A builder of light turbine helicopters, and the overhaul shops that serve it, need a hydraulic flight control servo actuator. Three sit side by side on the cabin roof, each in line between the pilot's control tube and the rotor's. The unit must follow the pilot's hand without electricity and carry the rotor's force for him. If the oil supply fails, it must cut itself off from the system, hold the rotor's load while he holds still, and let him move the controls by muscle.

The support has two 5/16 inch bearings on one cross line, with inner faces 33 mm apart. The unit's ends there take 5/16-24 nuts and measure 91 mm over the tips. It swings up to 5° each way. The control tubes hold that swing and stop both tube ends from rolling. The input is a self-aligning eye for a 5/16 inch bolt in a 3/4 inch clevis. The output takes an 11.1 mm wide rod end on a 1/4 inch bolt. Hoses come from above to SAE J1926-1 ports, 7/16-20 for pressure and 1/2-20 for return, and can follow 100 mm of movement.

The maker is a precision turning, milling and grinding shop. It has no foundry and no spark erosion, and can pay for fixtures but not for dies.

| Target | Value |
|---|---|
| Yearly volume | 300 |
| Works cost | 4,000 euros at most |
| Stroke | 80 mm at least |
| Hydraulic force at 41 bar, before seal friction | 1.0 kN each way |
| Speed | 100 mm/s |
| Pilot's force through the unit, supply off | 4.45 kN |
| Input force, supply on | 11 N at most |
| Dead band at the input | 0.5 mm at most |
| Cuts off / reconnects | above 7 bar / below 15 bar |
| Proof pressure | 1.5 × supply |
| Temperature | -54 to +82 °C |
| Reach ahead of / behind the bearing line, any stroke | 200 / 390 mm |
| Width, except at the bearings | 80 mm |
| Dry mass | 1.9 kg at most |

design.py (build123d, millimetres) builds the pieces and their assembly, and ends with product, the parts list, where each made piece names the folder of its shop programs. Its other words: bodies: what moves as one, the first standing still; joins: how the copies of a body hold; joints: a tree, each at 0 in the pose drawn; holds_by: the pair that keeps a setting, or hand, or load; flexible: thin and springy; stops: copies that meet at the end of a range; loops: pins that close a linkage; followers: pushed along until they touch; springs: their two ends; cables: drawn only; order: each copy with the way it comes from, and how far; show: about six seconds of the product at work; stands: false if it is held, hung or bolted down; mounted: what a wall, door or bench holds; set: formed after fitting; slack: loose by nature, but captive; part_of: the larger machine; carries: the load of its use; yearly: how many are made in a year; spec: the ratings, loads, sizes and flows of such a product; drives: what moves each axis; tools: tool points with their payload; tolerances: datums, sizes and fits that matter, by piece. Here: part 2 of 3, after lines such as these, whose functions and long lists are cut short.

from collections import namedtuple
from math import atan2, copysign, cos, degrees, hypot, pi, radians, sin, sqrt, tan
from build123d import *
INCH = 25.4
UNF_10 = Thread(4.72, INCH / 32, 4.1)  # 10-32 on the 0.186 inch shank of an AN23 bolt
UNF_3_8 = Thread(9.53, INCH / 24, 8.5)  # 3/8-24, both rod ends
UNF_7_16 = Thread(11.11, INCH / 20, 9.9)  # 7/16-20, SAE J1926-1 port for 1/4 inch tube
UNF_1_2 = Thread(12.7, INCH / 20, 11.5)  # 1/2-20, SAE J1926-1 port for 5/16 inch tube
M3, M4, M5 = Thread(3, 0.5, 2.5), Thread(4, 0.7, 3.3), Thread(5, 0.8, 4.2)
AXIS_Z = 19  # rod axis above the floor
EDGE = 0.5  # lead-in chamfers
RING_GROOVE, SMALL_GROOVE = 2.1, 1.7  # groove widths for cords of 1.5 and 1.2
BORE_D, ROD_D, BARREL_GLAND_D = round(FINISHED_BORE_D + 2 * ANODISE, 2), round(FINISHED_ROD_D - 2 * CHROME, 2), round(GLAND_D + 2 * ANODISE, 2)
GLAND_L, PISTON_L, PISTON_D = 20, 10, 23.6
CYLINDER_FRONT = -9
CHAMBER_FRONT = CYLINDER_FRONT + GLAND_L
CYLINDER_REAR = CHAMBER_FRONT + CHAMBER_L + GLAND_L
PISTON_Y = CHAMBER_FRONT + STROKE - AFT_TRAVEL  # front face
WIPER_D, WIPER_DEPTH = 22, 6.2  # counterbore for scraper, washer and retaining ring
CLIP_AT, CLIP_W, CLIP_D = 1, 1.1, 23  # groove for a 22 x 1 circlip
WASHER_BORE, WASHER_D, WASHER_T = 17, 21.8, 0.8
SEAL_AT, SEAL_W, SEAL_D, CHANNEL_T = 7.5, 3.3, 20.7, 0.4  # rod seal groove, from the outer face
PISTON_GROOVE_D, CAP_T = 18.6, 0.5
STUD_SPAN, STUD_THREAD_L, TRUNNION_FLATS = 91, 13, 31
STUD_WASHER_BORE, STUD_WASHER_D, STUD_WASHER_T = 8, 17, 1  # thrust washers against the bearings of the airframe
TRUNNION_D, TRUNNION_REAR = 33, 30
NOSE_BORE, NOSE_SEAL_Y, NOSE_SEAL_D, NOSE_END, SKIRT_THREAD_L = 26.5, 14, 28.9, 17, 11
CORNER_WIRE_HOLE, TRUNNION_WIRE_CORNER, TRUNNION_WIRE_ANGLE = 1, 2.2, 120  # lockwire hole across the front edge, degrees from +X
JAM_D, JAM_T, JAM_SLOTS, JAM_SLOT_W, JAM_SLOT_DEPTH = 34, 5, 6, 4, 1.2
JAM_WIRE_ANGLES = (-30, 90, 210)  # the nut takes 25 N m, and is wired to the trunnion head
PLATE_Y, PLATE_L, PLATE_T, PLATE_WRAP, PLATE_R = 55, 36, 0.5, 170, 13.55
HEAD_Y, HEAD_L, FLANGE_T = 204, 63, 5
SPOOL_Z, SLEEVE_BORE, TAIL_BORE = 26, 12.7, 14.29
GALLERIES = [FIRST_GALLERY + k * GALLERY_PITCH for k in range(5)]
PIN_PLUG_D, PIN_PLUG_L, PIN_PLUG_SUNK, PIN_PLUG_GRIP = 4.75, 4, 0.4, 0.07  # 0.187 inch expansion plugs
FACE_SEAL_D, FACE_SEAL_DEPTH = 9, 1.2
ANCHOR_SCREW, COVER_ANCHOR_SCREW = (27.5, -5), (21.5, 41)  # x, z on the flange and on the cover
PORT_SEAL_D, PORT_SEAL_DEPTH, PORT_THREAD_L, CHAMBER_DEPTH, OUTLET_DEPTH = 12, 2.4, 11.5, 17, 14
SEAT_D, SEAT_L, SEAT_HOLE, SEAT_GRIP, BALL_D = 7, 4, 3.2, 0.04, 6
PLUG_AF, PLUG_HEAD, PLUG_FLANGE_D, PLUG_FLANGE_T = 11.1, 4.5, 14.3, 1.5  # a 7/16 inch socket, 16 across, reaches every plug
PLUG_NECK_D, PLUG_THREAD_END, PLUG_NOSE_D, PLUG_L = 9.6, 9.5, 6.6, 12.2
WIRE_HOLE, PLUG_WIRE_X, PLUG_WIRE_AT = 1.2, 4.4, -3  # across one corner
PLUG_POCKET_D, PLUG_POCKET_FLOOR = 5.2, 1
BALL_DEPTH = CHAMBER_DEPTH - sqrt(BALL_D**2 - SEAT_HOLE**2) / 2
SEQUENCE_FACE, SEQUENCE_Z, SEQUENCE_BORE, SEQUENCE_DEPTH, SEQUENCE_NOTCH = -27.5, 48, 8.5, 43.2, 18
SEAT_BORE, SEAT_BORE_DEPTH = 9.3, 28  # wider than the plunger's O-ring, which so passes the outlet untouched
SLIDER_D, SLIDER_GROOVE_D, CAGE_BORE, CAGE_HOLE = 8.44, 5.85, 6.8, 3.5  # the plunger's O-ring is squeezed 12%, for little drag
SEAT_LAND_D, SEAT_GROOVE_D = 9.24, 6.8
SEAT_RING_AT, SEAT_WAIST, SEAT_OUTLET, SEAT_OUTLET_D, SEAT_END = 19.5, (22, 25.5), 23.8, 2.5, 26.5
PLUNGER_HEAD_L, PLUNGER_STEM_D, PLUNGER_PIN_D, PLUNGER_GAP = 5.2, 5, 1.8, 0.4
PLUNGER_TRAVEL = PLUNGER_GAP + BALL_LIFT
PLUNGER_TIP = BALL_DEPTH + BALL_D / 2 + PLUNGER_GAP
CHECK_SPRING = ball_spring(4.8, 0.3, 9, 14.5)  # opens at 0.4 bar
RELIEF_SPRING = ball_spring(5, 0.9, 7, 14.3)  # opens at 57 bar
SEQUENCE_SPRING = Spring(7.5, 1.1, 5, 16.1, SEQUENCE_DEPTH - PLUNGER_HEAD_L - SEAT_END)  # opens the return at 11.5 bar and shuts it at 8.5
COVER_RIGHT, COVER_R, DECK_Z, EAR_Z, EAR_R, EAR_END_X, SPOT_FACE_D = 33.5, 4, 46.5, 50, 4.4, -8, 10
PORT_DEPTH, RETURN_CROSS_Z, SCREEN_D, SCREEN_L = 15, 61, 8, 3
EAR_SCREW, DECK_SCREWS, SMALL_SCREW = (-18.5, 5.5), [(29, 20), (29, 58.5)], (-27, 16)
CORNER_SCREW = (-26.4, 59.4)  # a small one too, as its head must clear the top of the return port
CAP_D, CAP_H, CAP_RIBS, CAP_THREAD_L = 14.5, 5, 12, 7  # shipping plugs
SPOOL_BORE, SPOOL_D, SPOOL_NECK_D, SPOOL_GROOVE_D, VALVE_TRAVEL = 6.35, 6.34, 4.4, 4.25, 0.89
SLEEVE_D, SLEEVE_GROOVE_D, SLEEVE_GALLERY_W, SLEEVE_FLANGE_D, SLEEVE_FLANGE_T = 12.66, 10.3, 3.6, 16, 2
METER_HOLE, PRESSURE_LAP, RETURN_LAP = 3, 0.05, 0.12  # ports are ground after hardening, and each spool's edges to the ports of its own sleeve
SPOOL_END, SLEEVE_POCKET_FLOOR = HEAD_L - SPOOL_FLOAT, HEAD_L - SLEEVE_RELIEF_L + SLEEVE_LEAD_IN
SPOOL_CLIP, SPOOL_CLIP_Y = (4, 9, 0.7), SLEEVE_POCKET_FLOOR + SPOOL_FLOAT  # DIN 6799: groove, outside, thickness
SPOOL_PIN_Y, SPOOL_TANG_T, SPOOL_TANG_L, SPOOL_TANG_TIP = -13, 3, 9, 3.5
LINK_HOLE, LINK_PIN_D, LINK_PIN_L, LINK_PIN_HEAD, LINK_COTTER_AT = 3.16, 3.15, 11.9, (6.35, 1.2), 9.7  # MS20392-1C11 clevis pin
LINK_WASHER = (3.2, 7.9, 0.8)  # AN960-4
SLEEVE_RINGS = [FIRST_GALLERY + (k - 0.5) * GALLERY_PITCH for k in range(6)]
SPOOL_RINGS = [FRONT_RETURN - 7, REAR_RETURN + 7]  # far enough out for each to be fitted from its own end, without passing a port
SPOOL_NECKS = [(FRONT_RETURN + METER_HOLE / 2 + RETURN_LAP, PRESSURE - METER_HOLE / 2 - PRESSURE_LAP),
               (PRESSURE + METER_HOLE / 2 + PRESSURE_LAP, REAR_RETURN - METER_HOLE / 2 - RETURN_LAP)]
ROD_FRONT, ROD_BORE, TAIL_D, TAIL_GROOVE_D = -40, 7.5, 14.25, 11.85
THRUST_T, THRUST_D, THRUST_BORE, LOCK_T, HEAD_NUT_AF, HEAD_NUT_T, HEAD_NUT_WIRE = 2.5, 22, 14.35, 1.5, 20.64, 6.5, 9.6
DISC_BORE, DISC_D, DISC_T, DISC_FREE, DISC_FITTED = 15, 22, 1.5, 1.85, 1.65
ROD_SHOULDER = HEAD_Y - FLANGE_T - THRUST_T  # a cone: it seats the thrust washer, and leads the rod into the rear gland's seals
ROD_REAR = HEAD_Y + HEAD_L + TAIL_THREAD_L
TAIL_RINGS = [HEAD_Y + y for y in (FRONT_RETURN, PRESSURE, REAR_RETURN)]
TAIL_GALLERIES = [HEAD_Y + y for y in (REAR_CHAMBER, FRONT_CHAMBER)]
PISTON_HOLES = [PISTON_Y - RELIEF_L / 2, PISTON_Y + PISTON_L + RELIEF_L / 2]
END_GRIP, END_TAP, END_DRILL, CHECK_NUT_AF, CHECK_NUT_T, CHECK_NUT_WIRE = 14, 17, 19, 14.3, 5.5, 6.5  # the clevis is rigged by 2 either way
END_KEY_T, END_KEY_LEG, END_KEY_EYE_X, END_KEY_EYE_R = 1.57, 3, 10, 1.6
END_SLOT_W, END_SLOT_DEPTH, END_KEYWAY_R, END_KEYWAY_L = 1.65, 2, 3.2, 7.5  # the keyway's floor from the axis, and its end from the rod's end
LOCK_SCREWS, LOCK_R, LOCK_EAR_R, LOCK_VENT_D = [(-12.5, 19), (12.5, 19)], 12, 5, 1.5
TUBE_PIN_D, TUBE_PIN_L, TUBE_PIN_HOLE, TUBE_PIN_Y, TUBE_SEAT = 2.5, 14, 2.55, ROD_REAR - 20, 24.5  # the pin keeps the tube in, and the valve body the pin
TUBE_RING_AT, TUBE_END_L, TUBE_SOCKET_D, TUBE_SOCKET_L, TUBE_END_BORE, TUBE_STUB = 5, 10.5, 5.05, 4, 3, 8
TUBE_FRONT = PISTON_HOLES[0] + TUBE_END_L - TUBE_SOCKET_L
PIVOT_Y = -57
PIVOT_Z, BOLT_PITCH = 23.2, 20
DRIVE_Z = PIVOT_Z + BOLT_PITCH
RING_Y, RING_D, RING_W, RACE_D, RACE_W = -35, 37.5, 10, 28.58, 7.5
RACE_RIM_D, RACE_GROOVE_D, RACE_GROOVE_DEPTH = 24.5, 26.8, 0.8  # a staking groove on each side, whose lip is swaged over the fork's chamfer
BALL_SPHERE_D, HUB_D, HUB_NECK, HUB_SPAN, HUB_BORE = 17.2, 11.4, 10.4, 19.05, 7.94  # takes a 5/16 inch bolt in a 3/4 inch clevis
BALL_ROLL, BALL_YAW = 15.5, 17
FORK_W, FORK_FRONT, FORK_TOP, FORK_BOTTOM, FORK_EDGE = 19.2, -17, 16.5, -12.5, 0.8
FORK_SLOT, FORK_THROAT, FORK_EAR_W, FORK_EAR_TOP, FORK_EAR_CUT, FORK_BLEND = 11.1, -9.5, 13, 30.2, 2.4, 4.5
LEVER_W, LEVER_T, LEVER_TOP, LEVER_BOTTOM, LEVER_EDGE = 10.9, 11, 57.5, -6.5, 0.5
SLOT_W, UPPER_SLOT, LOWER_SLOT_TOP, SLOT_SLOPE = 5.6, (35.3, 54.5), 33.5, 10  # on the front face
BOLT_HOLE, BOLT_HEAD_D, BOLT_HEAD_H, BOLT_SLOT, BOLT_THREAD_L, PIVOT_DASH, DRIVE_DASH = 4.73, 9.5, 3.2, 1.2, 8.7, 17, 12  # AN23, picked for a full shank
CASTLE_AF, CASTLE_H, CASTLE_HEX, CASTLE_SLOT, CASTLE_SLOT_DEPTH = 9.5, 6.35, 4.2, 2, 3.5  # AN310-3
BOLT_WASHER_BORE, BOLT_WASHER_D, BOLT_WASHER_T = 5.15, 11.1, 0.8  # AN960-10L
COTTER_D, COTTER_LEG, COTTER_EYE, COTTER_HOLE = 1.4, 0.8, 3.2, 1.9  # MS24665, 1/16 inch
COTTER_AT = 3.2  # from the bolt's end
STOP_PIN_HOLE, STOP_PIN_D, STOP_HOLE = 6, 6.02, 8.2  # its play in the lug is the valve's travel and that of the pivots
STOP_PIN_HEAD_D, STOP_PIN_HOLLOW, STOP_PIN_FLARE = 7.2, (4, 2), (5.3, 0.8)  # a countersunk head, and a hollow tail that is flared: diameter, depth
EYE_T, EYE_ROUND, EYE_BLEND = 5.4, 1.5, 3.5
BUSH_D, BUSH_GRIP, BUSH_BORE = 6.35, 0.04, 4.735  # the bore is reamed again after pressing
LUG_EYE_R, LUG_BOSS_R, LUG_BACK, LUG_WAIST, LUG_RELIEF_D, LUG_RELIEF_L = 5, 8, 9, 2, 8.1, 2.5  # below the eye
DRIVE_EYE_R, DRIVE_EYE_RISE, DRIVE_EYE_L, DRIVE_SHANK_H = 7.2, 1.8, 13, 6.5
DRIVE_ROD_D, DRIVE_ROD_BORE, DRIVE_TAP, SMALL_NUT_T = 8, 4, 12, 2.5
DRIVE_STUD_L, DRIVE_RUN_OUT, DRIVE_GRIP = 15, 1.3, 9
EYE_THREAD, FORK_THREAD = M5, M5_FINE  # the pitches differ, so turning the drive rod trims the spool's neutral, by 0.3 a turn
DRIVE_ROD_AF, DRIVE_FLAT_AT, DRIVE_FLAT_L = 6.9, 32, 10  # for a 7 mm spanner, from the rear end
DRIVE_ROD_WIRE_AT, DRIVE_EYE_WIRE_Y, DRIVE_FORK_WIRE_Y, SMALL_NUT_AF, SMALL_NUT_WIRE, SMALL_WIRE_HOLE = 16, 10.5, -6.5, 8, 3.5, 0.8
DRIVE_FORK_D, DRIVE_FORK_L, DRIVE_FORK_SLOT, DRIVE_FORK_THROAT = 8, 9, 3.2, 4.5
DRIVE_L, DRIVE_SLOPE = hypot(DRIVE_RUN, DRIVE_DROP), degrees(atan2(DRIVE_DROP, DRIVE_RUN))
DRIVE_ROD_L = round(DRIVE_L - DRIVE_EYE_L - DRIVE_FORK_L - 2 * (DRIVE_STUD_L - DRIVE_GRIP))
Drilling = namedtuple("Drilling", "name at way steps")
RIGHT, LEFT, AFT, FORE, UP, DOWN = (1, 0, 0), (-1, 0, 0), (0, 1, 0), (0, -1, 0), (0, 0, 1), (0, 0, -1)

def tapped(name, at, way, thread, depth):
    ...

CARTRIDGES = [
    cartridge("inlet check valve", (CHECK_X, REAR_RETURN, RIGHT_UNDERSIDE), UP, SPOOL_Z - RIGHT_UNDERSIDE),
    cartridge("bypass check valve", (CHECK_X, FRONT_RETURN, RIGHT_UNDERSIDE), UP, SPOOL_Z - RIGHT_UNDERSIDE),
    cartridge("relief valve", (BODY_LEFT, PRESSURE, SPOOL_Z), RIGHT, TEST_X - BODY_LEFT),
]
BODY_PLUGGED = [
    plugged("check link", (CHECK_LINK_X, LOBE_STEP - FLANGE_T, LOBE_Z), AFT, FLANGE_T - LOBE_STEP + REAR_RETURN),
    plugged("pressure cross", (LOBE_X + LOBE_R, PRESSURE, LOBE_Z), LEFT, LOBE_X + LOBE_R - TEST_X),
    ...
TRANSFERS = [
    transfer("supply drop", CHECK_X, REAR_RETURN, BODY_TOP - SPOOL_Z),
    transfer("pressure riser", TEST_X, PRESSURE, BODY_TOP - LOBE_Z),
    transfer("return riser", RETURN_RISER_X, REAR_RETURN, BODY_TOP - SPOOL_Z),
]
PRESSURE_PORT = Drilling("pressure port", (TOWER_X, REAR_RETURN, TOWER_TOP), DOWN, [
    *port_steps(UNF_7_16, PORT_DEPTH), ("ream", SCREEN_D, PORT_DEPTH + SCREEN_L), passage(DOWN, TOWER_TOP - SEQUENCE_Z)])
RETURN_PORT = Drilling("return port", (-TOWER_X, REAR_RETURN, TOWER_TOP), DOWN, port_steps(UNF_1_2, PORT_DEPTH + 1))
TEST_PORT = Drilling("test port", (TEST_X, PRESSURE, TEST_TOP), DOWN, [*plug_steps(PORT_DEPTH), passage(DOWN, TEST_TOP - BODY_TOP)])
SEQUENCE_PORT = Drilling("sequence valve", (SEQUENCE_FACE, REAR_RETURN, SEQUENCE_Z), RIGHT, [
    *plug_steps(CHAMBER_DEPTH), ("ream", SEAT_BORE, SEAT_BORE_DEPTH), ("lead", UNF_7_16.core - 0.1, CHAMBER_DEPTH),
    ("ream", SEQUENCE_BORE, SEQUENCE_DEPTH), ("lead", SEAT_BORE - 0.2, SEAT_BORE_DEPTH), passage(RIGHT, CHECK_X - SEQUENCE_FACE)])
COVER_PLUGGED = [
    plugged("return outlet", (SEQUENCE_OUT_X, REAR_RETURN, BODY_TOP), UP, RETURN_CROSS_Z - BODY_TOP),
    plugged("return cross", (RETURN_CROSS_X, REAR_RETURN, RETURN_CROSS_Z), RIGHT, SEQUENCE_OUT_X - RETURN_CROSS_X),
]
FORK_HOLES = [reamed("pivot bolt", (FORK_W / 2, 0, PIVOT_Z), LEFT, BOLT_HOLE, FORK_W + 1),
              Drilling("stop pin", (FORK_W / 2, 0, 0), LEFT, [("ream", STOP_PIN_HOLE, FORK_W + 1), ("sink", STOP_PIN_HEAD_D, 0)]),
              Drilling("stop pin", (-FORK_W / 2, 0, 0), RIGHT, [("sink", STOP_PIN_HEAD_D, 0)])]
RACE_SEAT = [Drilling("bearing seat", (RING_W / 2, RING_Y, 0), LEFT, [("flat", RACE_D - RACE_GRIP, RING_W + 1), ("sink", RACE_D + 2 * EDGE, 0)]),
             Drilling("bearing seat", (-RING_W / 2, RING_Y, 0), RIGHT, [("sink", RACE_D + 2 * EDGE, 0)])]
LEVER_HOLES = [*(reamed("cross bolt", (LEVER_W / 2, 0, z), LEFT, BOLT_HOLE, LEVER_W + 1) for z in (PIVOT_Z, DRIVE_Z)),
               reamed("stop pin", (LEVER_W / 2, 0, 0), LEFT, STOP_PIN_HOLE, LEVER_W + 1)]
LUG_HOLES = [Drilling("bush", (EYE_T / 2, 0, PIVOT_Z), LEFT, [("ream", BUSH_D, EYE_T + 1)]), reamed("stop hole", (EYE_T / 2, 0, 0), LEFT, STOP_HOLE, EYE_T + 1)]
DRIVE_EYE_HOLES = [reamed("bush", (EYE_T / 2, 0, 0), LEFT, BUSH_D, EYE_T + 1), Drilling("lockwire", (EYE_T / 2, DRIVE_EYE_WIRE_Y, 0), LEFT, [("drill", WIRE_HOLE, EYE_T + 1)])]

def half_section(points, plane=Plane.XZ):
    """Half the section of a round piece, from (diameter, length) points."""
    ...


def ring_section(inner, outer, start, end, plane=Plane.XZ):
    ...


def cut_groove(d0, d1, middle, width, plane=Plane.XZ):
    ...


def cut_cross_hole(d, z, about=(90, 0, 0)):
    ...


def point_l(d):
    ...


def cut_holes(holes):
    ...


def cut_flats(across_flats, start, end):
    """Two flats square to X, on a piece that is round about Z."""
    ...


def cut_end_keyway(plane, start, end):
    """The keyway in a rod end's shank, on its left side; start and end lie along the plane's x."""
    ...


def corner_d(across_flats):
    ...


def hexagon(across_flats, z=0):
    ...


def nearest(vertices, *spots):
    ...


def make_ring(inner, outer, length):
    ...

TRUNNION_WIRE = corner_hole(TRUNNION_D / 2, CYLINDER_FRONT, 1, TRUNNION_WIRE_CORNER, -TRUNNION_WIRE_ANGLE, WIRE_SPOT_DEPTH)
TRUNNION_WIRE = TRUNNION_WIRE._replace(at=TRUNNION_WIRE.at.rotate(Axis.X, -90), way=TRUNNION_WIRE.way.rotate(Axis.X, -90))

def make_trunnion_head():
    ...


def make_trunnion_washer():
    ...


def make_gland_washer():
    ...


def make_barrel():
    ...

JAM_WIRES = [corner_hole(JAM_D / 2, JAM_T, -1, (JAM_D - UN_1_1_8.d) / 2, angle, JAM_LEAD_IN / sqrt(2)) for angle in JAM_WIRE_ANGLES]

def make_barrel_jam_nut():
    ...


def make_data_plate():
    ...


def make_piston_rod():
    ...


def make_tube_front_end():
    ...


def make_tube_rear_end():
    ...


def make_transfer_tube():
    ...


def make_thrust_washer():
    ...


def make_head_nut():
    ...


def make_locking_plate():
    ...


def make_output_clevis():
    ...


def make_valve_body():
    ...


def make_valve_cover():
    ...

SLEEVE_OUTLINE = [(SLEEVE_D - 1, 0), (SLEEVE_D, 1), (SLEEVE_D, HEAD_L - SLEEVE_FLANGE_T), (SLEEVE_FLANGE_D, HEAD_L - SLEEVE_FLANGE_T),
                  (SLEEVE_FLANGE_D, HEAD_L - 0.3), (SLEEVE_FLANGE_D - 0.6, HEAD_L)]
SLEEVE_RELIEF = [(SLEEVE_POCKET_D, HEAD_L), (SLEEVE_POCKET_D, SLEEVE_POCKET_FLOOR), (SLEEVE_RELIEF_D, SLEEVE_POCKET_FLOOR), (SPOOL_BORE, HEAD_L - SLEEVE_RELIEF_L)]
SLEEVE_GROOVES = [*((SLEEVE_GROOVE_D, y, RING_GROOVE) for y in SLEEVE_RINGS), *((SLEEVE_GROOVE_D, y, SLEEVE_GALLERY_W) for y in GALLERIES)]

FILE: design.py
def make_valve_sleeve():
    with BuildPart() as sleeve:
        revolve(half_section([(SPOOL_BORE + 1.2, 0), *SLEEVE_OUTLINE, *SLEEVE_RELIEF, (SPOOL_BORE, 0.6)]), Axis.Z)
        fillet(sleeve.edges().filter_by(GeomType.CIRCLE).sort_by_distance((SLEEVE_D / 2, 0, HEAD_L - SLEEVE_FLANGE_T))[0], EDGE)
        for d, y, width in SLEEVE_GROOVES:
            cut_groove(d, SLEEVE_FLANGE_D, y, width)
        for y in GALLERIES:
            cut_cross_hole(METER_HOLE, y, (0, 90, 0))
    return sleeve.part


SPOOL_TIP = SPOOL_PIN_Y - SPOOL_TANG_TIP
SPOOL_OUTLINE = [(SPOOL_D - 2 * EDGE, SPOOL_TIP), (SPOOL_D, SPOOL_TIP + EDGE), (SPOOL_D, SPOOL_END - EDGE), (SPOOL_D - 2 * EDGE, SPOOL_END)]
SPOOL_GROOVES = [*((SPOOL_GROOVE_D, y, SMALL_GROOVE) for y in SPOOL_RINGS), *((SPOOL_NECK_D, (a + b) / 2, b - a) for a, b in SPOOL_NECKS)]
SPOOL_CLIP_GROOVE = (SPOOL_CLIP[0], SPOOL_CLIP_Y + SPOOL_CLIP[2] / 2, SPOOL_CLIP[2] + 0.05)
SPOOL_HOLES = [Drilling("link pin", (SPOOL_TANG_T / 2, 0, SPOOL_PIN_Y), LEFT, [("ream", LINK_HOLE, SPOOL_TANG_T + 1)])]


def make_spool():
    with BuildPart() as spool:
        revolve(half_section([(0, SPOOL_TIP), *SPOOL_OUTLINE, (0, SPOOL_END)]), Axis.Z)
        for d, y, width in [*SPOOL_GROOVES, SPOOL_CLIP_GROOVE]:
            cut_groove(d, SLEEVE_D, y, width)
        with Locations(*[(side * (SPOOL_TANG_T + SPOOL_D) / 2, 0, SPOOL_TIP) for side in (-1, 1)]):
            Box(SPOOL_D, 2 * SPOOL_D, 2 * SPOOL_TANG_L, mode=Mode.SUBTRACT)
        cut_holes(SPOOL_HOLES)
    return spool.part


PLUG_OUTLINE = [(PLUG_AF - 0.3, -PLUG_HEAD), (PLUG_FLANGE_D, -PLUG_HEAD + 1), (PLUG_FLANGE_D, 0), (UNF_7_16.d, 0), (UNF_7_16.d, PLUG_THREAD_END - 0.8),
                (UNF_7_16.d - 1.6, PLUG_THREAD_END), (PLUG_NOSE_D, PLUG_THREAD_END), (PLUG_NOSE_D, PLUG_L)]
PLUG_POCKET = Drilling("spring pocket", (0, 0, PLUG_L), DOWN, [("flat", PLUG_POCKET_D, PLUG_L - PLUG_POCKET_FLOOR)])


def make_valve_plug():
    with BuildPart() as plug:
        revolve(half_section([(0, -PLUG_HEAD), *PLUG_OUTLINE, (0, PLUG_L)]), Axis.Z)
        cut_groove(PLUG_NECK_D, PORT_SEAL_D, PORT_SEAL_DEPTH / 2, PORT_SEAL_DEPTH)
        with BuildSketch(Plane.XY.offset(-PLUG_FLANGE_T)):
            Circle(PLUG_FLANGE_D)
            RegularPolygon(PLUG_AF / 2, 6, major_radius=False, mode=Mode.SUBTRACT)
        extrude(amount=-PLUG_HEAD, mode=Mode.SUBTRACT)
        with Locations((PLUG_WIRE_X, 0, 0)):
            cut_cross_hole(WIRE_HOLE, PLUG_WIRE_AT)
        cut_holes([PLUG_POCKET])
    return plug.part


def make_test_plug():
    return make_valve_plug()


SEAT_OUTLINE = [(SEAT_D + SEAT_GRIP, 0), (SEAT_D + SEAT_GRIP, SEAT_L - 0.6), (SEAT_D - 0.6, SEAT_L)]


def make_valve_seat():
    with BuildPart() as seat:
        revolve(half_section([(SEAT_HOLE, 0), *SEAT_OUTLINE, (SEAT_HOLE, SEAT_L)]), Axis.Z)
    return seat.part


CAGE_OUTLINE = [(SLIDER_D, PLUG_THREAD_END), (SLIDER_D, CHAMBER_DEPTH - 0.7), (SEAT_LAND_D, CHAMBER_DEPTH), (SEAT_LAND_D, SEAT_END - 0.3), (SEAT_LAND_D - 0.6, SEAT_END)]
CAGE_GROOVES = [(SEAT_GROOVE_D, SEAT_RING_AT, RING_GROOVE), (SEAT_GROOVE_D, sum(SEAT_WAIST) / 2, SEAT_WAIST[1] - SEAT_WAIST[0])]


def make_sequence_seat():
    with BuildPart() as seat:
        revolve(half_section([(CAGE_BORE, PLUG_THREAD_END), *CAGE_OUTLINE, (SEAT_HOLE, SEAT_END), (SEAT_HOLE, CHAMBER_DEPTH), (CAGE_BORE, CHAMBER_DEPTH)]), Axis.Z)
        for d, z, width in CAGE_GROOVES:
            cut_groove(d, SEAT_BORE, z, width)
        cut_cross_hole(CAGE_HOLE, OUTLET_DEPTH)
        cut_cross_hole(SEAT_OUTLET_D, SEAT_OUTLET)
    return seat.part


PLUNGER_NECK, PLUNGER_RING_AT = SEQUENCE_DEPTH - PLUNGER_HEAD_L, SEQUENCE_DEPTH - PLUNGER_HEAD_L / 2
PLUNGER_OUTLINE = [(PLUNGER_PIN_D, PLUNGER_TIP), (PLUNGER_PIN_D, SEAT_END + PLUNGER_TRAVEL), (PLUNGER_STEM_D, SEAT_END + PLUNGER_TRAVEL), (PLUNGER_STEM_D, PLUNGER_NECK),
                   (SLIDER_D, PLUNGER_NECK), (SLIDER_D, SEQUENCE_DEPTH - 0.6), (SLIDER_D - 1.2, SEQUENCE_DEPTH)]


def make_sequence_plunger():
    with BuildPart() as plunger:
        revolve(half_section([(0, PLUNGER_TIP), *PLUNGER_OUTLINE, (0, SEQUENCE_DEPTH)]), Axis.Z)
        cut_groove(SLIDER_GROOVE_D, SEQUENCE_BORE, PLUNGER_RING_AT, RING_GROOVE)
    return plunger.part


def make_spring(spring):
    return make_ring(spring.outer - 2 * spring.wire, spring.outer, spring.fitted)


def make_check_spring():
    return make_spring(CHECK_SPRING)


def make_relief_spring():
    return make_spring(RELIEF_SPRING)


def make_sequence_spring():
    return make_spring(SEQUENCE_SPRING)


# ---------------------------------------------------------------- input linkage
def fork_side():
    half, cut = FORK_EAR_W / 2, FORK_EAR_CUT
    with BuildSketch(Plane.YZ) as side:
        Polygon((RING_Y, FORK_BOTTOM), (half, FORK_BOTTOM), (half, FORK_EAR_TOP - cut), (half - cut, FORK_EAR_TOP), (cut - half, FORK_EAR_TOP),
                (-half, FORK_EAR_TOP - cut), (-half, FORK_TOP), (RING_Y, FORK_TOP), align=None)
        with Locations((RING_Y, 0)):
            Circle(RING_D / 2)
        roots = [(RING_Y + sqrt((RING_D / 2) ** 2 - z**2), z) for z in (FORK_TOP, FORK_BOTTOM)]
        fillet(nearest(side.vertices(), (-half, FORK_TOP), (half, FORK_BOTTOM), *roots), FORK_BLEND)
    return side.sketch


def make_input_fork():
    with BuildPart() as fork:
        extrude(fork_side(), FORK_W / 2, both=True)
        with Locations(*[(side * (RING_W + FORK_W) / 2, FORK_FRONT, 0) for side in (-1, 1)]):
            Box(FORK_W, 2 * RING_D, 2 * RING_D, align=(Align.CENTER, Align.MAX, Align.CENTER), mode=Mode.SUBTRACT)
        chamfer([e for e in fork.edges().filter_by(Axis.Z) if abs(e.center().Y - FORK_FRONT) < 0.01 and abs(e.center().X) > RING_W / 2 + 1], FORK_EDGE)
        with Locations((0, FORK_THROAT, 0)):
            Box(FORK_SLOT, RING_D, 3 * RING_D, align=(Align.CENTER, Align.MIN, Align.CENTER), mode=Mode.SUBTRACT)
        cut_holes([*RACE_SEAT, *FORK_HOLES])
    return fork.part


STOP_PIN_SUNK = (STOP_PIN_HEAD_D - STOP_PIN_D) / 2
STOP_PIN_HEAD = [(STOP_PIN_HEAD_D, 0), (STOP_PIN_D, STOP_PIN_SUNK)]
STOP_PIN_LEAD = [(STOP_PIN_D, FORK_W - 0.3), (STOP_PIN_D - 0.3, FORK_W)]


def make_stop_pin(flared=True):
    (hollow_d, hollow_l), (flare_d, flare_l) = STOP_PIN_HOLLOW, STOP_PIN_FLARE
    tail = ([(STOP_PIN_D, FORK_W - STOP_PIN_SUNK), (STOP_PIN_HEAD_D, FORK_W), (flare_d, FORK_W), (hollow_d, FORK_W - flare_l)] if flared else
            [*STOP_PIN_LEAD, (hollow_d, FORK_W)])
    with BuildPart() as pin:
        revolve(half_section([(0, 0), *STOP_PIN_HEAD, *tail, (hollow_d, FORK_W - hollow_l), (0, FORK_W - hollow_l - point_l(hollow_d))]), Axis.Z)
    return pin.part


SLOT_PLANE = Plane.XZ.rotated((-SLOT_SLOPE, 0, 0))


def lever_slots():
    with BuildSketch(SLOT_PLANE) as slots:
        for ends in (UPPER_SLOT, (LEVER_BOTTOM - SLOT_W, LOWER_SLOT_TOP)):
            bottom, top = (SLOT_PLANE.y_dir.dot(Vector(0, -LEVER_T / 2, z)) for z in ends)
            with Locations((0, (bottom + top) / 2)):
                SlotOverall(top - bottom, SLOT_W, rotation=90)
    return slots.sketch


def make_valve_lever():
    with BuildPart() as lever:
        with Locations((0, 0, LEVER_BOTTOM)):
            Box(LEVER_W, LEVER_T, LEVER_TOP - LEVER_BOTTOM, align=(Align.CENTER, Align.CENTER, Align.MIN))
        chamfer(lever.edges().filter_by(Axis.Z).group_by(Axis.Y)[0], LEVER_EDGE)
        extrude(lever_slots(), 2 * LEVER_T, both=True, mode=Mode.SUBTRACT)
        cut_holes(LEVER_HOLES)
    return lever.part


LUG_END = ROD_FRONT - PIVOT_Y + END_GRIP
LUG_SHANK = [(UNF_3_8.d - 1.6, LUG_END), (UNF_3_8.d, LUG_END - 0.8), (UNF_3_8.d, LUG_BACK + LUG_RELIEF_L), (LUG_RELIEF_D, LUG_BACK + LUG_RELIEF_L), (LUG_RELIEF_D, LUG_BACK)]


def lug_side():
    with BuildSketch(Plane.YZ) as side:
        Polygon((0, -LUG_BOSS_R), (LUG_BACK, -LUG_BOSS_R), (LUG_BACK, LUG_BOSS_R), (LUG_EYE_R, LUG_BOSS_R), (LUG_EYE_R, PIVOT_Z), (-LUG_WAIST, PIVOT_Z), (-LUG_WAIST, 0), align=None)
        Circle(LUG_BOSS_R)
        with Locations((0, PIVOT_Z)):
            Circle(LUG_EYE_R)
        fillet(nearest(side.vertices(), (-LUG_WAIST, LUG_BOSS_R), (-LUG_WAIST, PIVOT_Z - LUG_EYE_R), (LUG_EYE_R, LUG_BOSS_R)), EYE_BLEND)
    return side.sketch


def make_pivot_lug():
    with BuildPart() as lug:
        extrude(lug_side(), EYE_T / 2, both=True)
        fillet([e for e in lug.edges().filter_by(Plane.YZ) if e.center().Y < LUG_BACK - 0.1], EYE_ROUND)
        revolve(half_section([(0, LUG_END), *LUG_SHANK, (0, LUG_BACK)], Plane.XY), Axis.Y)
        cut_holes(LUG_HOLES)
        cut_end_keyway(Plane((-END_KEYWAY_R, 0, 0), AFT, LEFT), LUG_END - END_GRIP - END_KEYWAY_L, LUG_END + END_SLOT_W)
    return lug.part


def drive_eye_side():
    with BuildSketch(Plane.YZ) as side:
        with Locations((0, DRIVE_EYE_RISE)):
            Circle(DRIVE_EYE_R)
        Rectangle(DRIVE_EYE_L, DRIVE_SHANK_H, align=(Align.MIN, Align.CENTER))
        fillet(nearest(side.vertices(), (DRIVE_EYE_R, DRIVE_SHANK_H / 2), (DRIVE_EYE_R - 2, -DRIVE_SHANK_H / 2)), EYE_BLEND)
    return side.sketch


def drive_stud(root, way):
    """The threaded stud of either end of the drive link, from its tip to its root."""
    return [(M5.d - 1.2, root + way * DRIVE_STUD_L), (M5.d, root + way * (DRIVE_STUD_L - 0.6)), (M5.d, root)]


EYE_STUD, FORK_STUD = drive_stud(DRIVE_EYE_L, 1), drive_stud(-DRIVE_FORK_L, -1)


def make_drive_eye():
    with BuildPart() as eye:
        extrude(drive_eye_side(), EYE_T / 2, both=True)
        fillet([e for e in eye.edges().filter_by(Plane.YZ) if e.center().Y < DRIVE_EYE_L - 0.1], EYE_ROUND)
        revolve(half_section([(0, EYE_STUD[0][1]), *EYE_STUD, (0, DRIVE_EYE_L)], Plane.XY), Axis.Y)
        cut_holes(DRIVE_EYE_HOLES)
    return eye.part


DRIVE_ROD_HOLES = [tapped("end", (0, 0, z), way, size, DRIVE_TAP) for z, way, size in ((0, UP, EYE_THREAD), (DRIVE_ROD_L, DOWN, FORK_THREAD))]
DRIVE_ROD_WIRES = [DRIVE_ROD_WIRE_AT, DRIVE_ROD_L - DRIVE_ROD_WIRE_AT]
DRIVE_FLAT = (DRIVE_ROD_L - DRIVE_FLAT_AT, DRIVE_ROD_L - DRIVE_FLAT_AT + DRIVE_FLAT_L)


def make_drive_rod():
    with BuildPart() as rod:
        revolve(ring_section(DRIVE_ROD_BORE, DRIVE_ROD_D, 0, DRIVE_ROD_L), Axis.Z)
        cut_holes(DRIVE_ROD_HOLES)
        cut_flats(DRIVE_ROD_AF, *DRIVE_FLAT)
        for z in DRIVE_ROD_WIRES:
            cut_cross_hole(WIRE_HOLE, z, (0, 90, 0))
    return rod.part


DRIVE_FORK_OUTLINE = [*FORK_STUD, (DRIVE_FORK_D - 2, -DRIVE_FORK_L), (DRIVE_FORK_D, 2 - DRIVE_FORK_L), (DRIVE_FORK_D, SPOOL_TANG_TIP - EDGE), (DRIVE_FORK_D - 2 * EDGE, SPOOL_TANG_TIP)]
DRIVE_FORK_HOLES = [Drilling("link pin", (DRIVE_FORK_D / 2, 0, 0), LEFT, [("ream", LINK_HOLE, DRIVE_FORK_D + 1)])]


def make_drive_fork():
    with BuildPart() as fork:
        revolve(half_section([(0, FORK_STUD[0][1]), *DRIVE_FORK_OUTLINE, (0, SPOOL_TANG_TIP)]), Axis.Z)
        with Locations((0, 0, -DRIVE_FORK_THROAT)):
            Box(DRIVE_FORK_SLOT, 2 * DRIVE_FORK_D, 2 * DRIVE_FORK_L, align=(Align.CENTER, Align.CENTER, Align.MIN), mode=Mode.SUBTRACT)
        cut_holes(DRIVE_FORK_HOLES)
        cut_cross_hole(WIRE_HOLE, DRIVE_FORK_WIRE_Y, (0, 90, 0))
    return fork.part


BUSH_OUTLINE = [(BUSH_D - 0.4, 0), (BUSH_D + BUSH_GRIP, 0.6), (BUSH_D + BUSH_GRIP, EYE_T)]


def make_pivot_bush():
    with BuildPart() as bush:
        revolve(half_section([(BUSH_BORE, 0), *BUSH_OUTLINE, (BUSH_BORE, EYE_T)]), Axis.Z)
    return bush.part


# ---------------------------------------------------------------- bought parts
def make_o_ring(bore, cord):
    with BuildPart() as ring:
        Torus((bore + cord) / 2, cord / 2)
    return ring.part


def make_scraper():
    length = WIPER_DEPTH - CLIP_AT - CLIP_W - WASHER_T
    with BuildPart() as scraper:
        revolve(half_section([(ROD_D, 0), (ROD_D + 1, 0), (ROD_D + 2.5, 1.2), (WIPER_D - 2, 1.2), (WIPER_D - 2, 0), (WIPER_D, 0), (WIPER_D, length), (ROD_D + 1, length), (ROD_D, 1.2)]), Axis.Z)
    return scraper.part


def make_retaining_ring():
    gap, lug_r = 50, 9.9
    with BuildPart() as ring:
        revolve(ring_section(CLIP_D - 3.4, CLIP_D, 0, CLIP_W - 0.1), Axis.Z, 360 - gap)
        with Locations(*[(lug_r * cos(radians(a)), lug_r * sin(radians(a)), 0) for a in (8, 352 - gap)]):
            Cylinder(1.4, CLIP_W - 0.1, align=(Align.CENTER, Align.CENTER, Align.MIN))
            Cylinder(0.6, 3 * CLIP_W, mode=Mode.SUBTRACT)
    return ring.part


def make_nut(across_flats, height, d, wire_x, wire_hole=WIRE_HOLE):
    """A hexagon nut, drilled across one corner for its lockwire."""
    corner = corner_d(across_flats)
    cut = (corner - across_flats) / 2 * tan(radians(30)) + 0.05
    with BuildPart() as nut:
        revolve(half_section([(d, 0), (across_flats - 0.2, 0), (corner + 0.02, cut), (corner + 0.02, height - cut), (across_flats - 0.2, height), (d, height)]), Axis.Z)
        extrude(hexagon(across_flats), height, mode=Mode.INTERSECT)
        with Locations((wire_x, 0, 0)):
            cut_cross_hole(wire_hole, height / 2)
    return nut.part


def make_end_key():
    """The rod's end face is z = 0; the leg lies under the check nut."""
    floor, top, low = END_KEYWAY_R + 0.05, UNF_3_8.core / 2 - 0.05, 0.05 - END_SLOT_DEPTH
    with BuildPart() as key:
        with BuildSketch(Plane.XZ):
            Polygon((floor, low), (END_KEY_EYE_X, low), (END_KEY_EYE_X, 0), (top, 0), (top, END_KEY_LEG), (floor, END_KEY_LEG), align=None)
            with Locations((END_KEY_EYE_X, low / 2)):
                Circle(END_KEY_EYE_R)
                Circle(WIRE_HOLE / 2, mode=Mode.SUBTRACT)
        extrude(amount=END_KEY_T / 2, both=True)
    return key.part


def make_disc_spring():
    """As fitted: its rim bears on the locking plate, its inner edge under the nut."""
    rise = DISC_FITTED - DISC_T
    with BuildPart() as disc:
        revolve(half_section([(DISC_BORE, rise), (DISC_D - 1, 0), (DISC_D, 0), (DISC_D, DISC_T), (DISC_BORE + 1, DISC_FITTED), (DISC_BORE, DISC_FITTED)]), Axis.Z)
    return disc.part


def make_e_clip(groove_d, d, thickness):
    with BuildPart() as clip:
        with BuildSketch():
            Circle(d / 2)
            Circle(groove_d / 2, mode=Mode.SUBTRACT)
            Polygon((0, -0.4 * groove_d), (d / 2, -0.25 * d), (d / 2, 0.25 * d), (0, 0.4 * groove_d), align=None, mode=Mode.SUBTRACT)
        extrude(amount=thickness)
    return clip.part


def make_castle_nut():
    corner = corner_d(CASTLE_AF) + 0.02
    with BuildPart() as nut:
        revolve(half_section([(UNF_10.d, 0), (CASTLE_AF - 0.2, 0), (corner, 0.5), (corner, CASTLE_HEX), (CASTLE_AF - 0.3, CASTLE_HEX + 0.7),
                              (CASTLE_AF - 0.8, CASTLE_H - 0.5), (CASTLE_AF - 2.2, CASTLE_H), (UNF_10.d, CASTLE_H)]), Axis.Z)
        extrude(hexagon(CASTLE_AF), CASTLE_H, mode=Mode.INTERSECT)
        with Locations((0, 0, CASTLE_H)):
            for turn in (30, 90, 150):
                Box(2 * CASTLE_AF, CASTLE_SLOT, 2 * CASTLE_SLOT_DEPTH, rotation=(0, 0, turn), mode=Mode.SUBTRACT)
    return nut.part


def bolt_l(dash):
    return round((2 * dash + 1) / 32 * INCH, 1)


def make_clevis_bolt(dash):
    length = bolt_l(dash)
    with BuildPart() as bolt:
        revolve(half_section([(0, -length), (UNF_10.d - 1, -length), (UNF_10.d, 0.5 - length), (UNF_10.d, 0), (BOLT_HEAD_D, 0),
                              (BOLT_HEAD_D, BOLT_HEAD_H - 0.9), (BOLT_HEAD_D - 1.4, BOLT_HEAD_H - 0.3), (BOLT_HEAD_D / 2, BOLT_HEAD_H), (0, BOLT_HEAD_H)]), Axis.Z)
        with Locations((0, 0, BOLT_HEAD_H)):
            Box(BOLT_SLOT, 2 * BOLT_HEAD_D, 2 * BOLT_SLOT, mode=Mode.SUBTRACT)
        cut_cross_hole(COTTER_HOLE, COTTER_AT - length)
    return bolt.part


def cotter_shank(shaft_d, end):
    """The eye stands beside the shaft, and the shank runs along Y through it."""
    eye = -(shaft_d + COTTER_EYE) / 2 - 0.05
    with BuildPart() as shank:
        with Locations(Location((0, eye, 0), (0, 90, 0))):
            Torus((COTTER_EYE - COTTER_LEG) / 2, COTTER_LEG / 2)
        with BuildSketch(Plane.XZ.offset(-end)):
            Circle(COTTER_D / 2)
        extrude(amount=end + shaft_d / 2 + COTTER_LEG * 0.75)
    return shank.part


def make_cotter_pin():
    """As spread: the eye in one castellation, one leg over the bolt's end and the other down the nut's flat."""
    out, over = CASTLE_AF / 2 + 0.5, COTTER_AT + 0.5
    with BuildPart() as pin:
        add(cotter_shank(UNF_10.d, out - 1))
        for points in ([(out - 2, 0.2), (out - 0.6, 0.2), (out - 0.6, over), (0.5, over)], [(out - 2, -0.2), (out, -0.2), (out, -3)]):
            with BuildLine(Plane.YZ) as path:
                FilletPolyline(*points, radius=0.9)
            with BuildSketch(Plane(path.line @ 0, z_dir=path.line % 0)):
                Circle(COTTER_LEG / 2)
            sweep()
    return pin.part


def make_link_pin():
    head_d, head_h = LINK_PIN_HEAD
    with BuildPart() as pin:
        revolve(half_section([(0, -head_h), (head_d, -head_h), (head_d, 0), (LINK_PIN_D, 0), (LINK_PIN_D, LINK_PIN_L - EDGE), (LINK_PIN_D - 2 * EDGE, LINK_PIN_L), (0, LINK_PIN_L)]), Axis.Z)
        cut_cross_hole(COTTER_HOLE, LINK_COTTER_AT)
    return pin.part


def make_link_cotter():
    """As spread: both legs are wrapped back round the clevis pin."""
    out = (LINK_PIN_D + COTTER_LEG) / 2 + 0.1
    with BuildPart() as pin:
        add(cotter_shank(LINK_PIN_D, out + 0.5).rotate(Axis.Y, 90))
        with BuildLine() as path:
            CenterArc((0, 0), out, 0, 180)
        with BuildSketch(Plane(path.line @ 0, z_dir=path.line % 0)):
            Circle(COTTER_LEG / 2)
        sweep()
    return pin.part


def make_cap_screw(thread, length):
    d = thread.d
    head = {3: 5.5, 4: 7, 5: 8.5}[d]
    with BuildPart() as screw:
        revolve(half_section([(0, -length), (0.76 * d, -length), (d, 0.12 * d - length), (d, 0), (head, 0), (head, 0.9 * d), (head - 0.16 * d, d), (0, d)]), Axis.Z)
        extrude(hexagon({3: 2.5, 4: 3, 5: 4}[d], 0.45 * d), d, mode=Mode.SUBTRACT)
        with PolarLocations(head / 2 + 0.1, 6 * d):  # knurl
            Cylinder(0.25, d, align=(Align.CENTER, Align.CENTER, Align.MIN), mode=Mode.SUBTRACT)
        for about in ((90, 0, 0), (0, 90, 0)):  # lockwire holes
            cut_cross_hole(0.24 * d, 0.6 * d, about)
    return screw.part


def make_dowel(d, length):
    with BuildPart() as pin:
        revolve(half_section([(0, 0), (0.8 * d, 0), (d, 0.1 * d), (d, length - 0.1 * d), (0.8 * d, length), (0, length)]), Axis.Z)
    return pin.part


def make_ball(d):
    with BuildPart() as ball:
        Sphere(d / 2)
    return ball.part


def make_bearing_race():
    """As staked."""
    half = RING_W / 2
    side = [(0, RACE_W / 2), (RACE_RIM_D - RING_W + RACE_W, RACE_W / 2), (RACE_RIM_D, half), (RACE_GROOVE_D - RACE_GROOVE_DEPTH, half), (RACE_GROOVE_D, half - RACE_GROOVE_DEPTH),
            (RACE_D, half), (RACE_D + 2 * EDGE, half), (RACE_D, half - EDGE)]
    with BuildPart() as race:
        revolve(half_section([*side, *((d, -z) for d, z in side[::-1])]), Axis.Z)
        Sphere(BALL_SPHERE_D / 2 + 0.03, mode=Mode.SUBTRACT)
    return race.part


def make_bearing_ball():
    with BuildPart() as ball:
        Sphere(BALL_SPHERE_D / 2)
        hub = [(HUB_NECK, HUB_SPAN / 2 - 2.2), (HUB_D, HUB_SPAN / 2 - 0.8), (HUB_D, HUB_SPAN / 2 - 0.2), (HUB_D - 0.4, HUB_SPAN / 2), (HUB_BORE + 0.6, HUB_SPAN / 2), (HUB_BORE, HUB_SPAN / 2 - 0.3)]
        revolve(half_section([*hub, *((d, -z) for d, z in hub[::-1])]), Axis.Z)
        Cylinder(HUB_BORE / 2, 2 * HUB_SPAN, mode=Mode.SUBTRACT)
    return ball.part


def make_expansion_plug():
    with BuildPart() as plug:
        revolve(half_section([(0, 0.3), (2.8, 0.3), (2.8, 0), (PIN_PLUG_D + PIN_PLUG_GRIP, 0), (PIN_PLUG_D + PIN_PLUG_GRIP, PIN_PLUG_L - 0.5),
                              (PIN_PLUG_D - 0.6, PIN_PLUG_L), (0, PIN_PLUG_L)]), Axis.Z)
    return plug.part


def make_inlet_screen():
    with BuildPart() as screen:
        revolve(half_section([(0, 0), (SCREEN_D + PIN_PLUG_GRIP, 0), (SCREEN_D + PIN_PLUG_GRIP, SCREEN_L - 0.6), (SCREEN_D - 0.6, SCREEN_L),
                              (SCREEN_D - 1.4, SCREEN_L), (SCREEN_D - 1.4, 0.4), (0, 0.4)]), Axis.Z)
        Cylinder(0.9, SCREEN_L, mode=Mode.SUBTRACT)
        with PolarLocations(2.2, 6):
            Cylinder(0.9, SCREEN_L, mode=Mode.SUBTRACT)
    return screen.part

def make_shipping_plug(thread):
    d = CAP_D + thread.d - UNF_7_16.d
    with BuildPart() as plug:
        revolve(half_section([(0, CAP_THREAD_L), (thread.d - 1.4, CAP_THREAD_L), (thread.d, CAP_THREAD_L - 0.7), (thread.d, 0), (d, 0), (d - 0.6, -CAP_H),
                              (d - 4.4, -CAP_H), (thread.d - 4, 0), (thread.d - 4, CAP_THREAD_L - 1.5), (0, CAP_THREAD_L - 1.5)]), Axis.Z)
        with Locations((0, 0, -CAP_H - 0.8)):
            with PolarLocations(d / 2 + 0.3, CAP_RIBS):
                Cylinder(1.1, CAP_H, align=(Align.CENTER, Align.CENTER, Align.MIN), mode=Mode.SUBTRACT)
    return plug.part


# ---------------------------------------------------------------- places
TRUNNION, HEAD, LEVER = Pos(0, 0, AXIS_Z), Pos(0, HEAD_Y, AXIS_Z), Pos(0, PIVOT_Y, AXIS_Z)
LINK = LEVER * Pos(0, 0, DRIVE_Z) * Rot(-DRIVE_SLOPE, 0, 0)
Z_AFT, Z_FORE, Z_RIGHT, Z_LEFT = Rot(-90, 0, 0), Rot(90, 0, 0), Rot(0, 90, 0), Rot(0, -90, 0)


def on_rod(y):
    return TRUNNION * Pos(0, y, 0) * Z_AFT


def on_spool(y):
    return HEAD * Pos(0, y, SPOOL_Z) * Z_AFT


def on_link(y):
    return LINK * Pos(0, y, 0) * Z_AFT


def in_hole(hole, depth=0):
    return HEAD * Plane(hole.at, z_dir=hole.way).location * Pos(0, 0, depth)


def in_glands(depth):
    return [on_rod(CYLINDER_FRONT + depth), TRUNNION * Pos(0, CYLINDER_REAR - depth, 0) * Z_FORE]


def on_bolt(z, x, turn):
    return LEVER * Pos(x, 0, z) * Rot(turn, 0, 0)


BALL_VALVES = [*CARTRIDGES, SEQUENCE_PORT]
BOLTS = [(PIVOT_Z, FORK_W / 2, -50), (DRIVE_Z, LEVER_W / 2, -12)]  # height, half grip, how far it is turned
LINK_PIN = LINK * Pos(DRIVE_FORK_D / 2, DRIVE_L, 0) * Z_LEFT
HEAD_NUT = on_rod(HEAD_Y + HEAD_L + LOCK_T + DISC_FITTED)
ROD_ENDS = [TRUNNION * Pos(0, y, 0) * way * Rot(0, 0, 180) for y, way in ((ROD_FRONT, Z_FORE), (ROD_REAR, Z_AFT))]
CHECK_NUTS = [end * Rot(0, 0, -60) for end in ROD_ENDS]
BEARING = LEVER * Pos(0, RING_Y, 0)
BALL_POSE = BEARING * Rot(0, 0, BALL_YAW) * Rot(0, -BALL_ROLL, 0) * Z_RIGHT
DRIVE_ROD_Y = (DRIVE_L + DRIVE_EYE_L - DRIVE_FORK_L - DRIVE_ROD_L) / 2
DRIVE_NUTS = [on_link(y) * Rot(0, 0, -90) for y in (DRIVE_ROD_Y - SMALL_NUT_T, DRIVE_ROD_Y + DRIVE_ROD_L)]
O_RINGS = {"Rod seal": (16.3, 2.4), "Piston seal": (18.3, 2.4), "Barrel seal": (26, 1.5), "Tail seal": (11.5, 1.5), "Tube seal": (5.5, 1.2), "Sleeve seal": (10, 1.5),
           "Spool seal": (4.2, 1.2), "Plug seal": (9.5, 1.5), "Face seal": (6, 1.5), "Sequence seal": (6, 1.5), "Seat seal": (6.5, 1.5)}

if __name__ == "__main__":
    seal = {name: make_o_ring(*size) for name, size in O_RINGS.items()}
    valve_plug, valve_seat, valve_ball, check_spring = make_valve_plug(), make_valve_seat(), make_ball(BALL_D), make_check_spring()
    expansion_plug, bush, castle_nut, cotter_pin = make_expansion_plug(), make_pivot_bush(), make_castle_nut(), make_cotter_pin()
    check_nut, small_nut = make_nut(CHECK_NUT_AF, CHECK_NUT_T, UNF_3_8.d, CHECK_NUT_WIRE), make_nut(SMALL_NUT_AF, SMALL_NUT_T, M5.d, SMALL_NUT_WIRE, SMALL_WIRE_HOLE)
    assembly = Compound(children=[
        TRUNNION * make_trunnion_head(),  # Trunnion head-1
        *[TRUNNION * way * Pos(0, 0, TRUNNION_FLATS / 2 + STUD_WASHER_T) * Rot(180, 0, 0) * make_trunnion_washer() for way in (Z_LEFT, Z_RIGHT)],  # Trunnion washer
        on_rod(CHAMBER_FRONT) * make_barrel(),  # Barrel-1
        on_rod(TRUNNION_REAR) * make_barrel_jam_nut(),  # Barrel jam nut-1
        on_rod(PLATE_Y) * Rot(0, 0, -90 - PLATE_WRAP / 2) * make_data_plate(),  # Data plate-1
        on_rod(NOSE_SEAL_Y) * seal["Barrel seal"],  # Barrel seal-1
        *[place * seal["Rod seal"] for place in in_glands(SEAL_AT + SEAL_W / 2)],  # Rod seal
        *[place * make_ring(ROD_D, ROD_D + 2 * CHANNEL_T, SEAL_W - 0.2) for place in in_glands(SEAL_AT + 0.1)],  # Channel seal
        *[place * make_scraper() for place in in_glands(CLIP_AT + CLIP_W + WASHER_T)],  # Scraper
        *[place * make_gland_washer() for place in in_glands(CLIP_AT + CLIP_W)],  # Gland washer
        *[place * make_retaining_ring() for place in in_glands(CLIP_AT + 0.05)],  # Retaining ring
        on_rod(0) * make_piston_rod(),  # Piston rod-1
        on_rod(PISTON_Y + PISTON_L / 2) * seal["Piston seal"],  # Piston seal-1
        on_rod(PISTON_Y + (PISTON_L - SEAL_W) / 2 + 0.1) * make_ring(BORE_D - 2 * CAP_T, BORE_D, SEAL_W - 0.2),  # Piston cap seal-1
        *[on_rod(y) * seal["Tail seal"] for y in TAIL_RINGS],  # Tail seal
        on_rod(TUBE_FRONT) * make_transfer_tube(),  # Transfer tube-1
        on_rod(PISTON_HOLES[0]) * Rot(180, 0, 0) * make_tube_front_end(),  # Tube front end-1
        on_rod(TAIL_GALLERIES[1]) * make_tube_rear_end(),  # Tube rear end-1
        *[on_rod(y + side * TUBE_RING_AT) * seal["Tube seal"] for y in (PISTON_HOLES[0], TAIL_GALLERIES[1]) for side in (-1, 1)],  # Tube seal
        TRUNNION * Pos(-TUBE_PIN_L / 2, TUBE_PIN_Y, 0) * Z_RIGHT * make_dowel(TUBE_PIN_D, TUBE_PIN_L),  # Tube pin-1
        on_rod(ROD_SHOULDER) * make_thrust_washer(),  # Thrust washer-1
        HEAD * make_valve_body(),  # Valve body-1
        HEAD * make_valve_cover(),  # Valve cover-1
        *[in_hole(hole, PIN_PLUG_SUNK) * expansion_plug for hole in BODY_PLUGGED + COVER_PLUGGED],  # Expansion plug
        *[in_hole(hole, FACE_SEAL_DEPTH / 2) * seal["Face seal"] for hole in TRANSFERS],  # Face seal
        *[in_hole(hole, CHAMBER_DEPTH) * valve_seat for hole in CARTRIDGES],  # Valve seat
        *[in_hole(hole, BALL_DEPTH) * valve_ball for hole in BALL_VALVES],  # Valve ball
        *[in_hole(hole, PLUG_POCKET_FLOOR) * check_spring for hole in (*CARTRIDGES[:2], SEQUENCE_PORT)],  # Check spring
        in_hole(CARTRIDGES[2], PLUG_POCKET_FLOOR) * make_relief_spring(),  # Relief spring-1
        *[in_hole(hole) * valve_plug for hole in BALL_VALVES],  # Valve plug
        in_hole(TEST_PORT) * make_test_plug(),  # Test plug-1
        *[in_hole(hole, PORT_SEAL_DEPTH / 2) * seal["Plug seal"] for hole in (*BALL_VALVES, TEST_PORT)],  # Plug seal
        in_hole(SEQUENCE_PORT) * Rot(0, 0, 90) * make_sequence_seat(),  # Sequence seat-1
        in_hole(SEQUENCE_PORT) * make_sequence_plunger(),  # Sequence plunger-1
        in_hole(SEQUENCE_PORT, SEAT_END) * make_sequence_spring(),  # Sequence spring-1
        in_hole(SEQUENCE_PORT, SEAT_RING_AT) * seal["Seat seal"],  # Seat seal-1
        in_hole(SEQUENCE_PORT, PLUNGER_RING_AT) * seal["Sequence seal"],  # Sequence seal-1
        in_hole(PRESSURE_PORT, PORT_DEPTH) * make_inlet_screen(),  # Inlet screen-1
        in_hole(PRESSURE_PORT) * make_shipping_plug(UNF_7_16),  # Pressure shipping plug-1
        in_hole(RETURN_PORT) * make_shipping_plug(UNF_1_2),  # Return shipping plug-1
        HEAD * Pos(*EAR_SCREW, EAR_Z) * make_cap_screw(M5, 20),  # Long cover screw-1
        *[HEAD * Pos(x, y, DECK_Z) * make_cap_screw(M5, 16) for x, y in DECK_SCREWS],  # Cover screw
        *[HEAD * Pos(x, y, DECK_Z) * make_cap_screw(M3, 16) for x, y in (SMALL_SCREW, CORNER_SCREW)],  # Small cover screw
        *[HEAD * Pos(x, y, z) * Z_FORE * make_cap_screw(M3, 5) for (x, z), y in ((ANCHOR_SCREW, -FLANGE_T), (COVER_ANCHOR_SCREW, 0))],  # Lockwire screw
        on_spool(0) * make_valve_sleeve(),  # Valve sleeve-1
        *[on_spool(y) * seal["Sleeve seal"] for y in SLEEVE_RINGS],  # Sleeve seal
        on_spool(0) * make_spool(),  # Spool-1
        *[on_spool(y) * seal["Spool seal"] for y in SPOOL_RINGS],  # Spool seal
        on_spool(SPOOL_CLIP_Y) * make_e_clip(*SPOOL_CLIP),  # Spool clip-1
        HEAD * Pos(0, HEAD_L + LOCK_T, 0) * Z_FORE * make_locking_plate(),  # Locking plate-1
        *[HEAD * Pos(x, HEAD_L + LOCK_T, z) * Z_AFT * make_cap_screw(M4, 8) for x, z in LOCK_SCREWS],  # Plate screw
        HEAD_NUT * Pos(0, 0, -DISC_FITTED) * make_disc_spring(),  # Disc spring-1
        HEAD_NUT * make_head_nut(),  # Head nut-1
        on_rod(ROD_REAR) * make_output_clevis(),  # Output clevis-1
        *[place * check_nut for place in CHECK_NUTS],  # Check nut
        *[place * make_end_key() for place in ROD_ENDS],  # Rod end key
        LEVER * make_pivot_lug(),  # Pivot lug-1
        LEVER * make_input_fork(),  # Input fork-1
        LEVER * make_valve_lever(),  # Valve lever-1
        LEVER * Pos(FORK_W / 2, 0, 0) * Z_LEFT * make_stop_pin(),  # Stop pin-1
        BEARING * Z_RIGHT * make_bearing_race(),  # Bearing race-1
        BALL_POSE * make_bearing_ball(),  # Bearing ball-1
        *[LEVER * Pos(EYE_T / 2, 0, z) * Z_LEFT * bush for z in (PIVOT_Z, DRIVE_Z)],  # Pivot bush
        on_bolt(*BOLTS[0]) * Z_RIGHT * make_clevis_bolt(PIVOT_DASH),  # Pivot bolt-1
        on_bolt(*BOLTS[1]) * Z_RIGHT * make_clevis_bolt(DRIVE_DASH),  # Drive bolt-1
        *[on_bolt(z, -x, turn) * Z_LEFT * make_ring(BOLT_WASHER_BORE, BOLT_WASHER_D, BOLT_WASHER_T) for z, x, turn in BOLTS],  # Bolt washer
        *[on_bolt(z, -x - BOLT_WASHER_T, turn) * Z_LEFT * castle_nut for z, x, turn in BOLTS],  # Castle nut
        *[on_bolt(z, x - bolt_l(dash) + COTTER_AT, turn) * Z_LEFT * cotter_pin for (z, x, turn), dash in zip(BOLTS, (PIVOT_DASH, DRIVE_DASH))],  # Cotter pin
        LINK * make_drive_eye(),  # Drive eye-1
        on_link(DRIVE_ROD_Y) * make_drive_rod(),  # Drive rod-1
        on_link(DRIVE_L) * make_drive_fork(),  # Drive fork-1
        DRIVE_NUTS[0] * small_nut,  # Drive nut-1
        DRIVE_NUTS[1] * small_nut,  # Fine drive nut-1
        LINK_PIN * make_link_pin(),  # Link pin-1
        LINK_PIN * Pos(0, 0, DRIVE_FORK_D) * make_ring(*LINK_WASHER),  # Link washer-1
        LINK_PIN * Pos(0, 0, LINK_COTTER_AT) * make_link_cotter(),  # Link cotter-1
    ])

# ---------------------------------------------------------------- product
def copies(name, count):
    return [f"{name}-{k}" for k in range(1, count + 1)]


def spot(place, *local):
    return list((place * Pos(*local or (0, 0, 0))).position)


def thread(size, male, start, end):
    """Along the piece's z if start and end are numbers."""
    start, end = ([0, 0, p] if isinstance(p, (int, float)) else list(p) for p in (start, end))
    return {"male": male, "d": size.d, "pitch": round(size.pitch, 4), "from": start, "to": end}


def taps(holes):
    return [thread(size, False, hole.at, Vector(hole.at) + Vector(hole.way) * depth) for hole in holes for kind, size, depth in hole.steps if kind == "tap"]


def made(name, material, finish, threads=(), **more):
    return {name: {"folder": name.lower().replace(" ", "_"), "material": material, "finish": finish, **({"threads": list(threads)} if threads else {}), **more}}


def put(names, way=None, travel=30, **more):
    return {"put": [names] if isinstance(names, str) else list(names), **({"from": list(way), "travel": travel} if way else {}), **more}


def into(names, hole, travel=40):
    return put(names, -Vector(hole.way), travel)


def gland_steps(k, way):
    """The thin PTFE band goes in folded, and is opened out inside its O-ring."""
    return [put(f"Rod seal-{k}", way, 20), put(f"Channel seal-{k}", in_place="opened"), *(put(f"{name}-{k}", way, 20) for name in ("Scraper", "Gland washer", "Retaining ring"))]


def lockwire(*points, body="rod"):
    return {"d": 0.6, "finish": "stainless steel", "through": [[body, point if isinstance(point, list) else spot(HEAD, *point)] for point in points]}


def plug_wire(hole, way=1):
    """Through the head of a plug, aft or forward."""
    return sorted((spot(in_hole(hole), PLUG_WIRE_X, y, PLUG_WIRE_AT) for y in (-5.5, -2, 2, 5.5)), key=lambda point: way * point[1])


def through(place, hole):
    return [spot(place, *(hole.at + hole.way * depth)) for depth in (-0.3, hole.steps[0][2] / 2, hole.steps[0][2] - 0.7)]


def jam_wire():
    """From the jam nut over the top of the trunnion head, the way that tightens the nut."""
    start, radius = -JAM_WIRE_ANGLES[0], JAM_D / 2 + 0.4
    turns = [(radians(start + (TRUNNION_WIRE_ANGLE - start) * k / 6), TRUNNION_REAR + 1 + (CYLINDER_FRONT + 4 - TRUNNION_REAR) * k / 6) for k in range(7)]
    return lockwire(*through(on_rod(TRUNNION_REAR), JAM_WIRES[0]), *(spot(TRUNNION, radius * cos(a), y, radius * sin(a)) for a, y in turns), *through(TRUNNION, TRUNNION_WIRE)[::-1], body="cylinder")


def key_wire(end, nut):
    """From the check nut to the eye of its key."""
    return lockwire(*(spot(nut, CHECK_NUT_WIRE, y, CHECK_NUT_T / 2) for y in (-3.5, 0, 3.5)), spot(end, END_KEY_EYE_X - 1, -3, 0.8),
                    *(spot(end, END_KEY_EYE_X, y, -END_SLOT_DEPTH / 2) for y in (-1.5, 0, 1.5)))
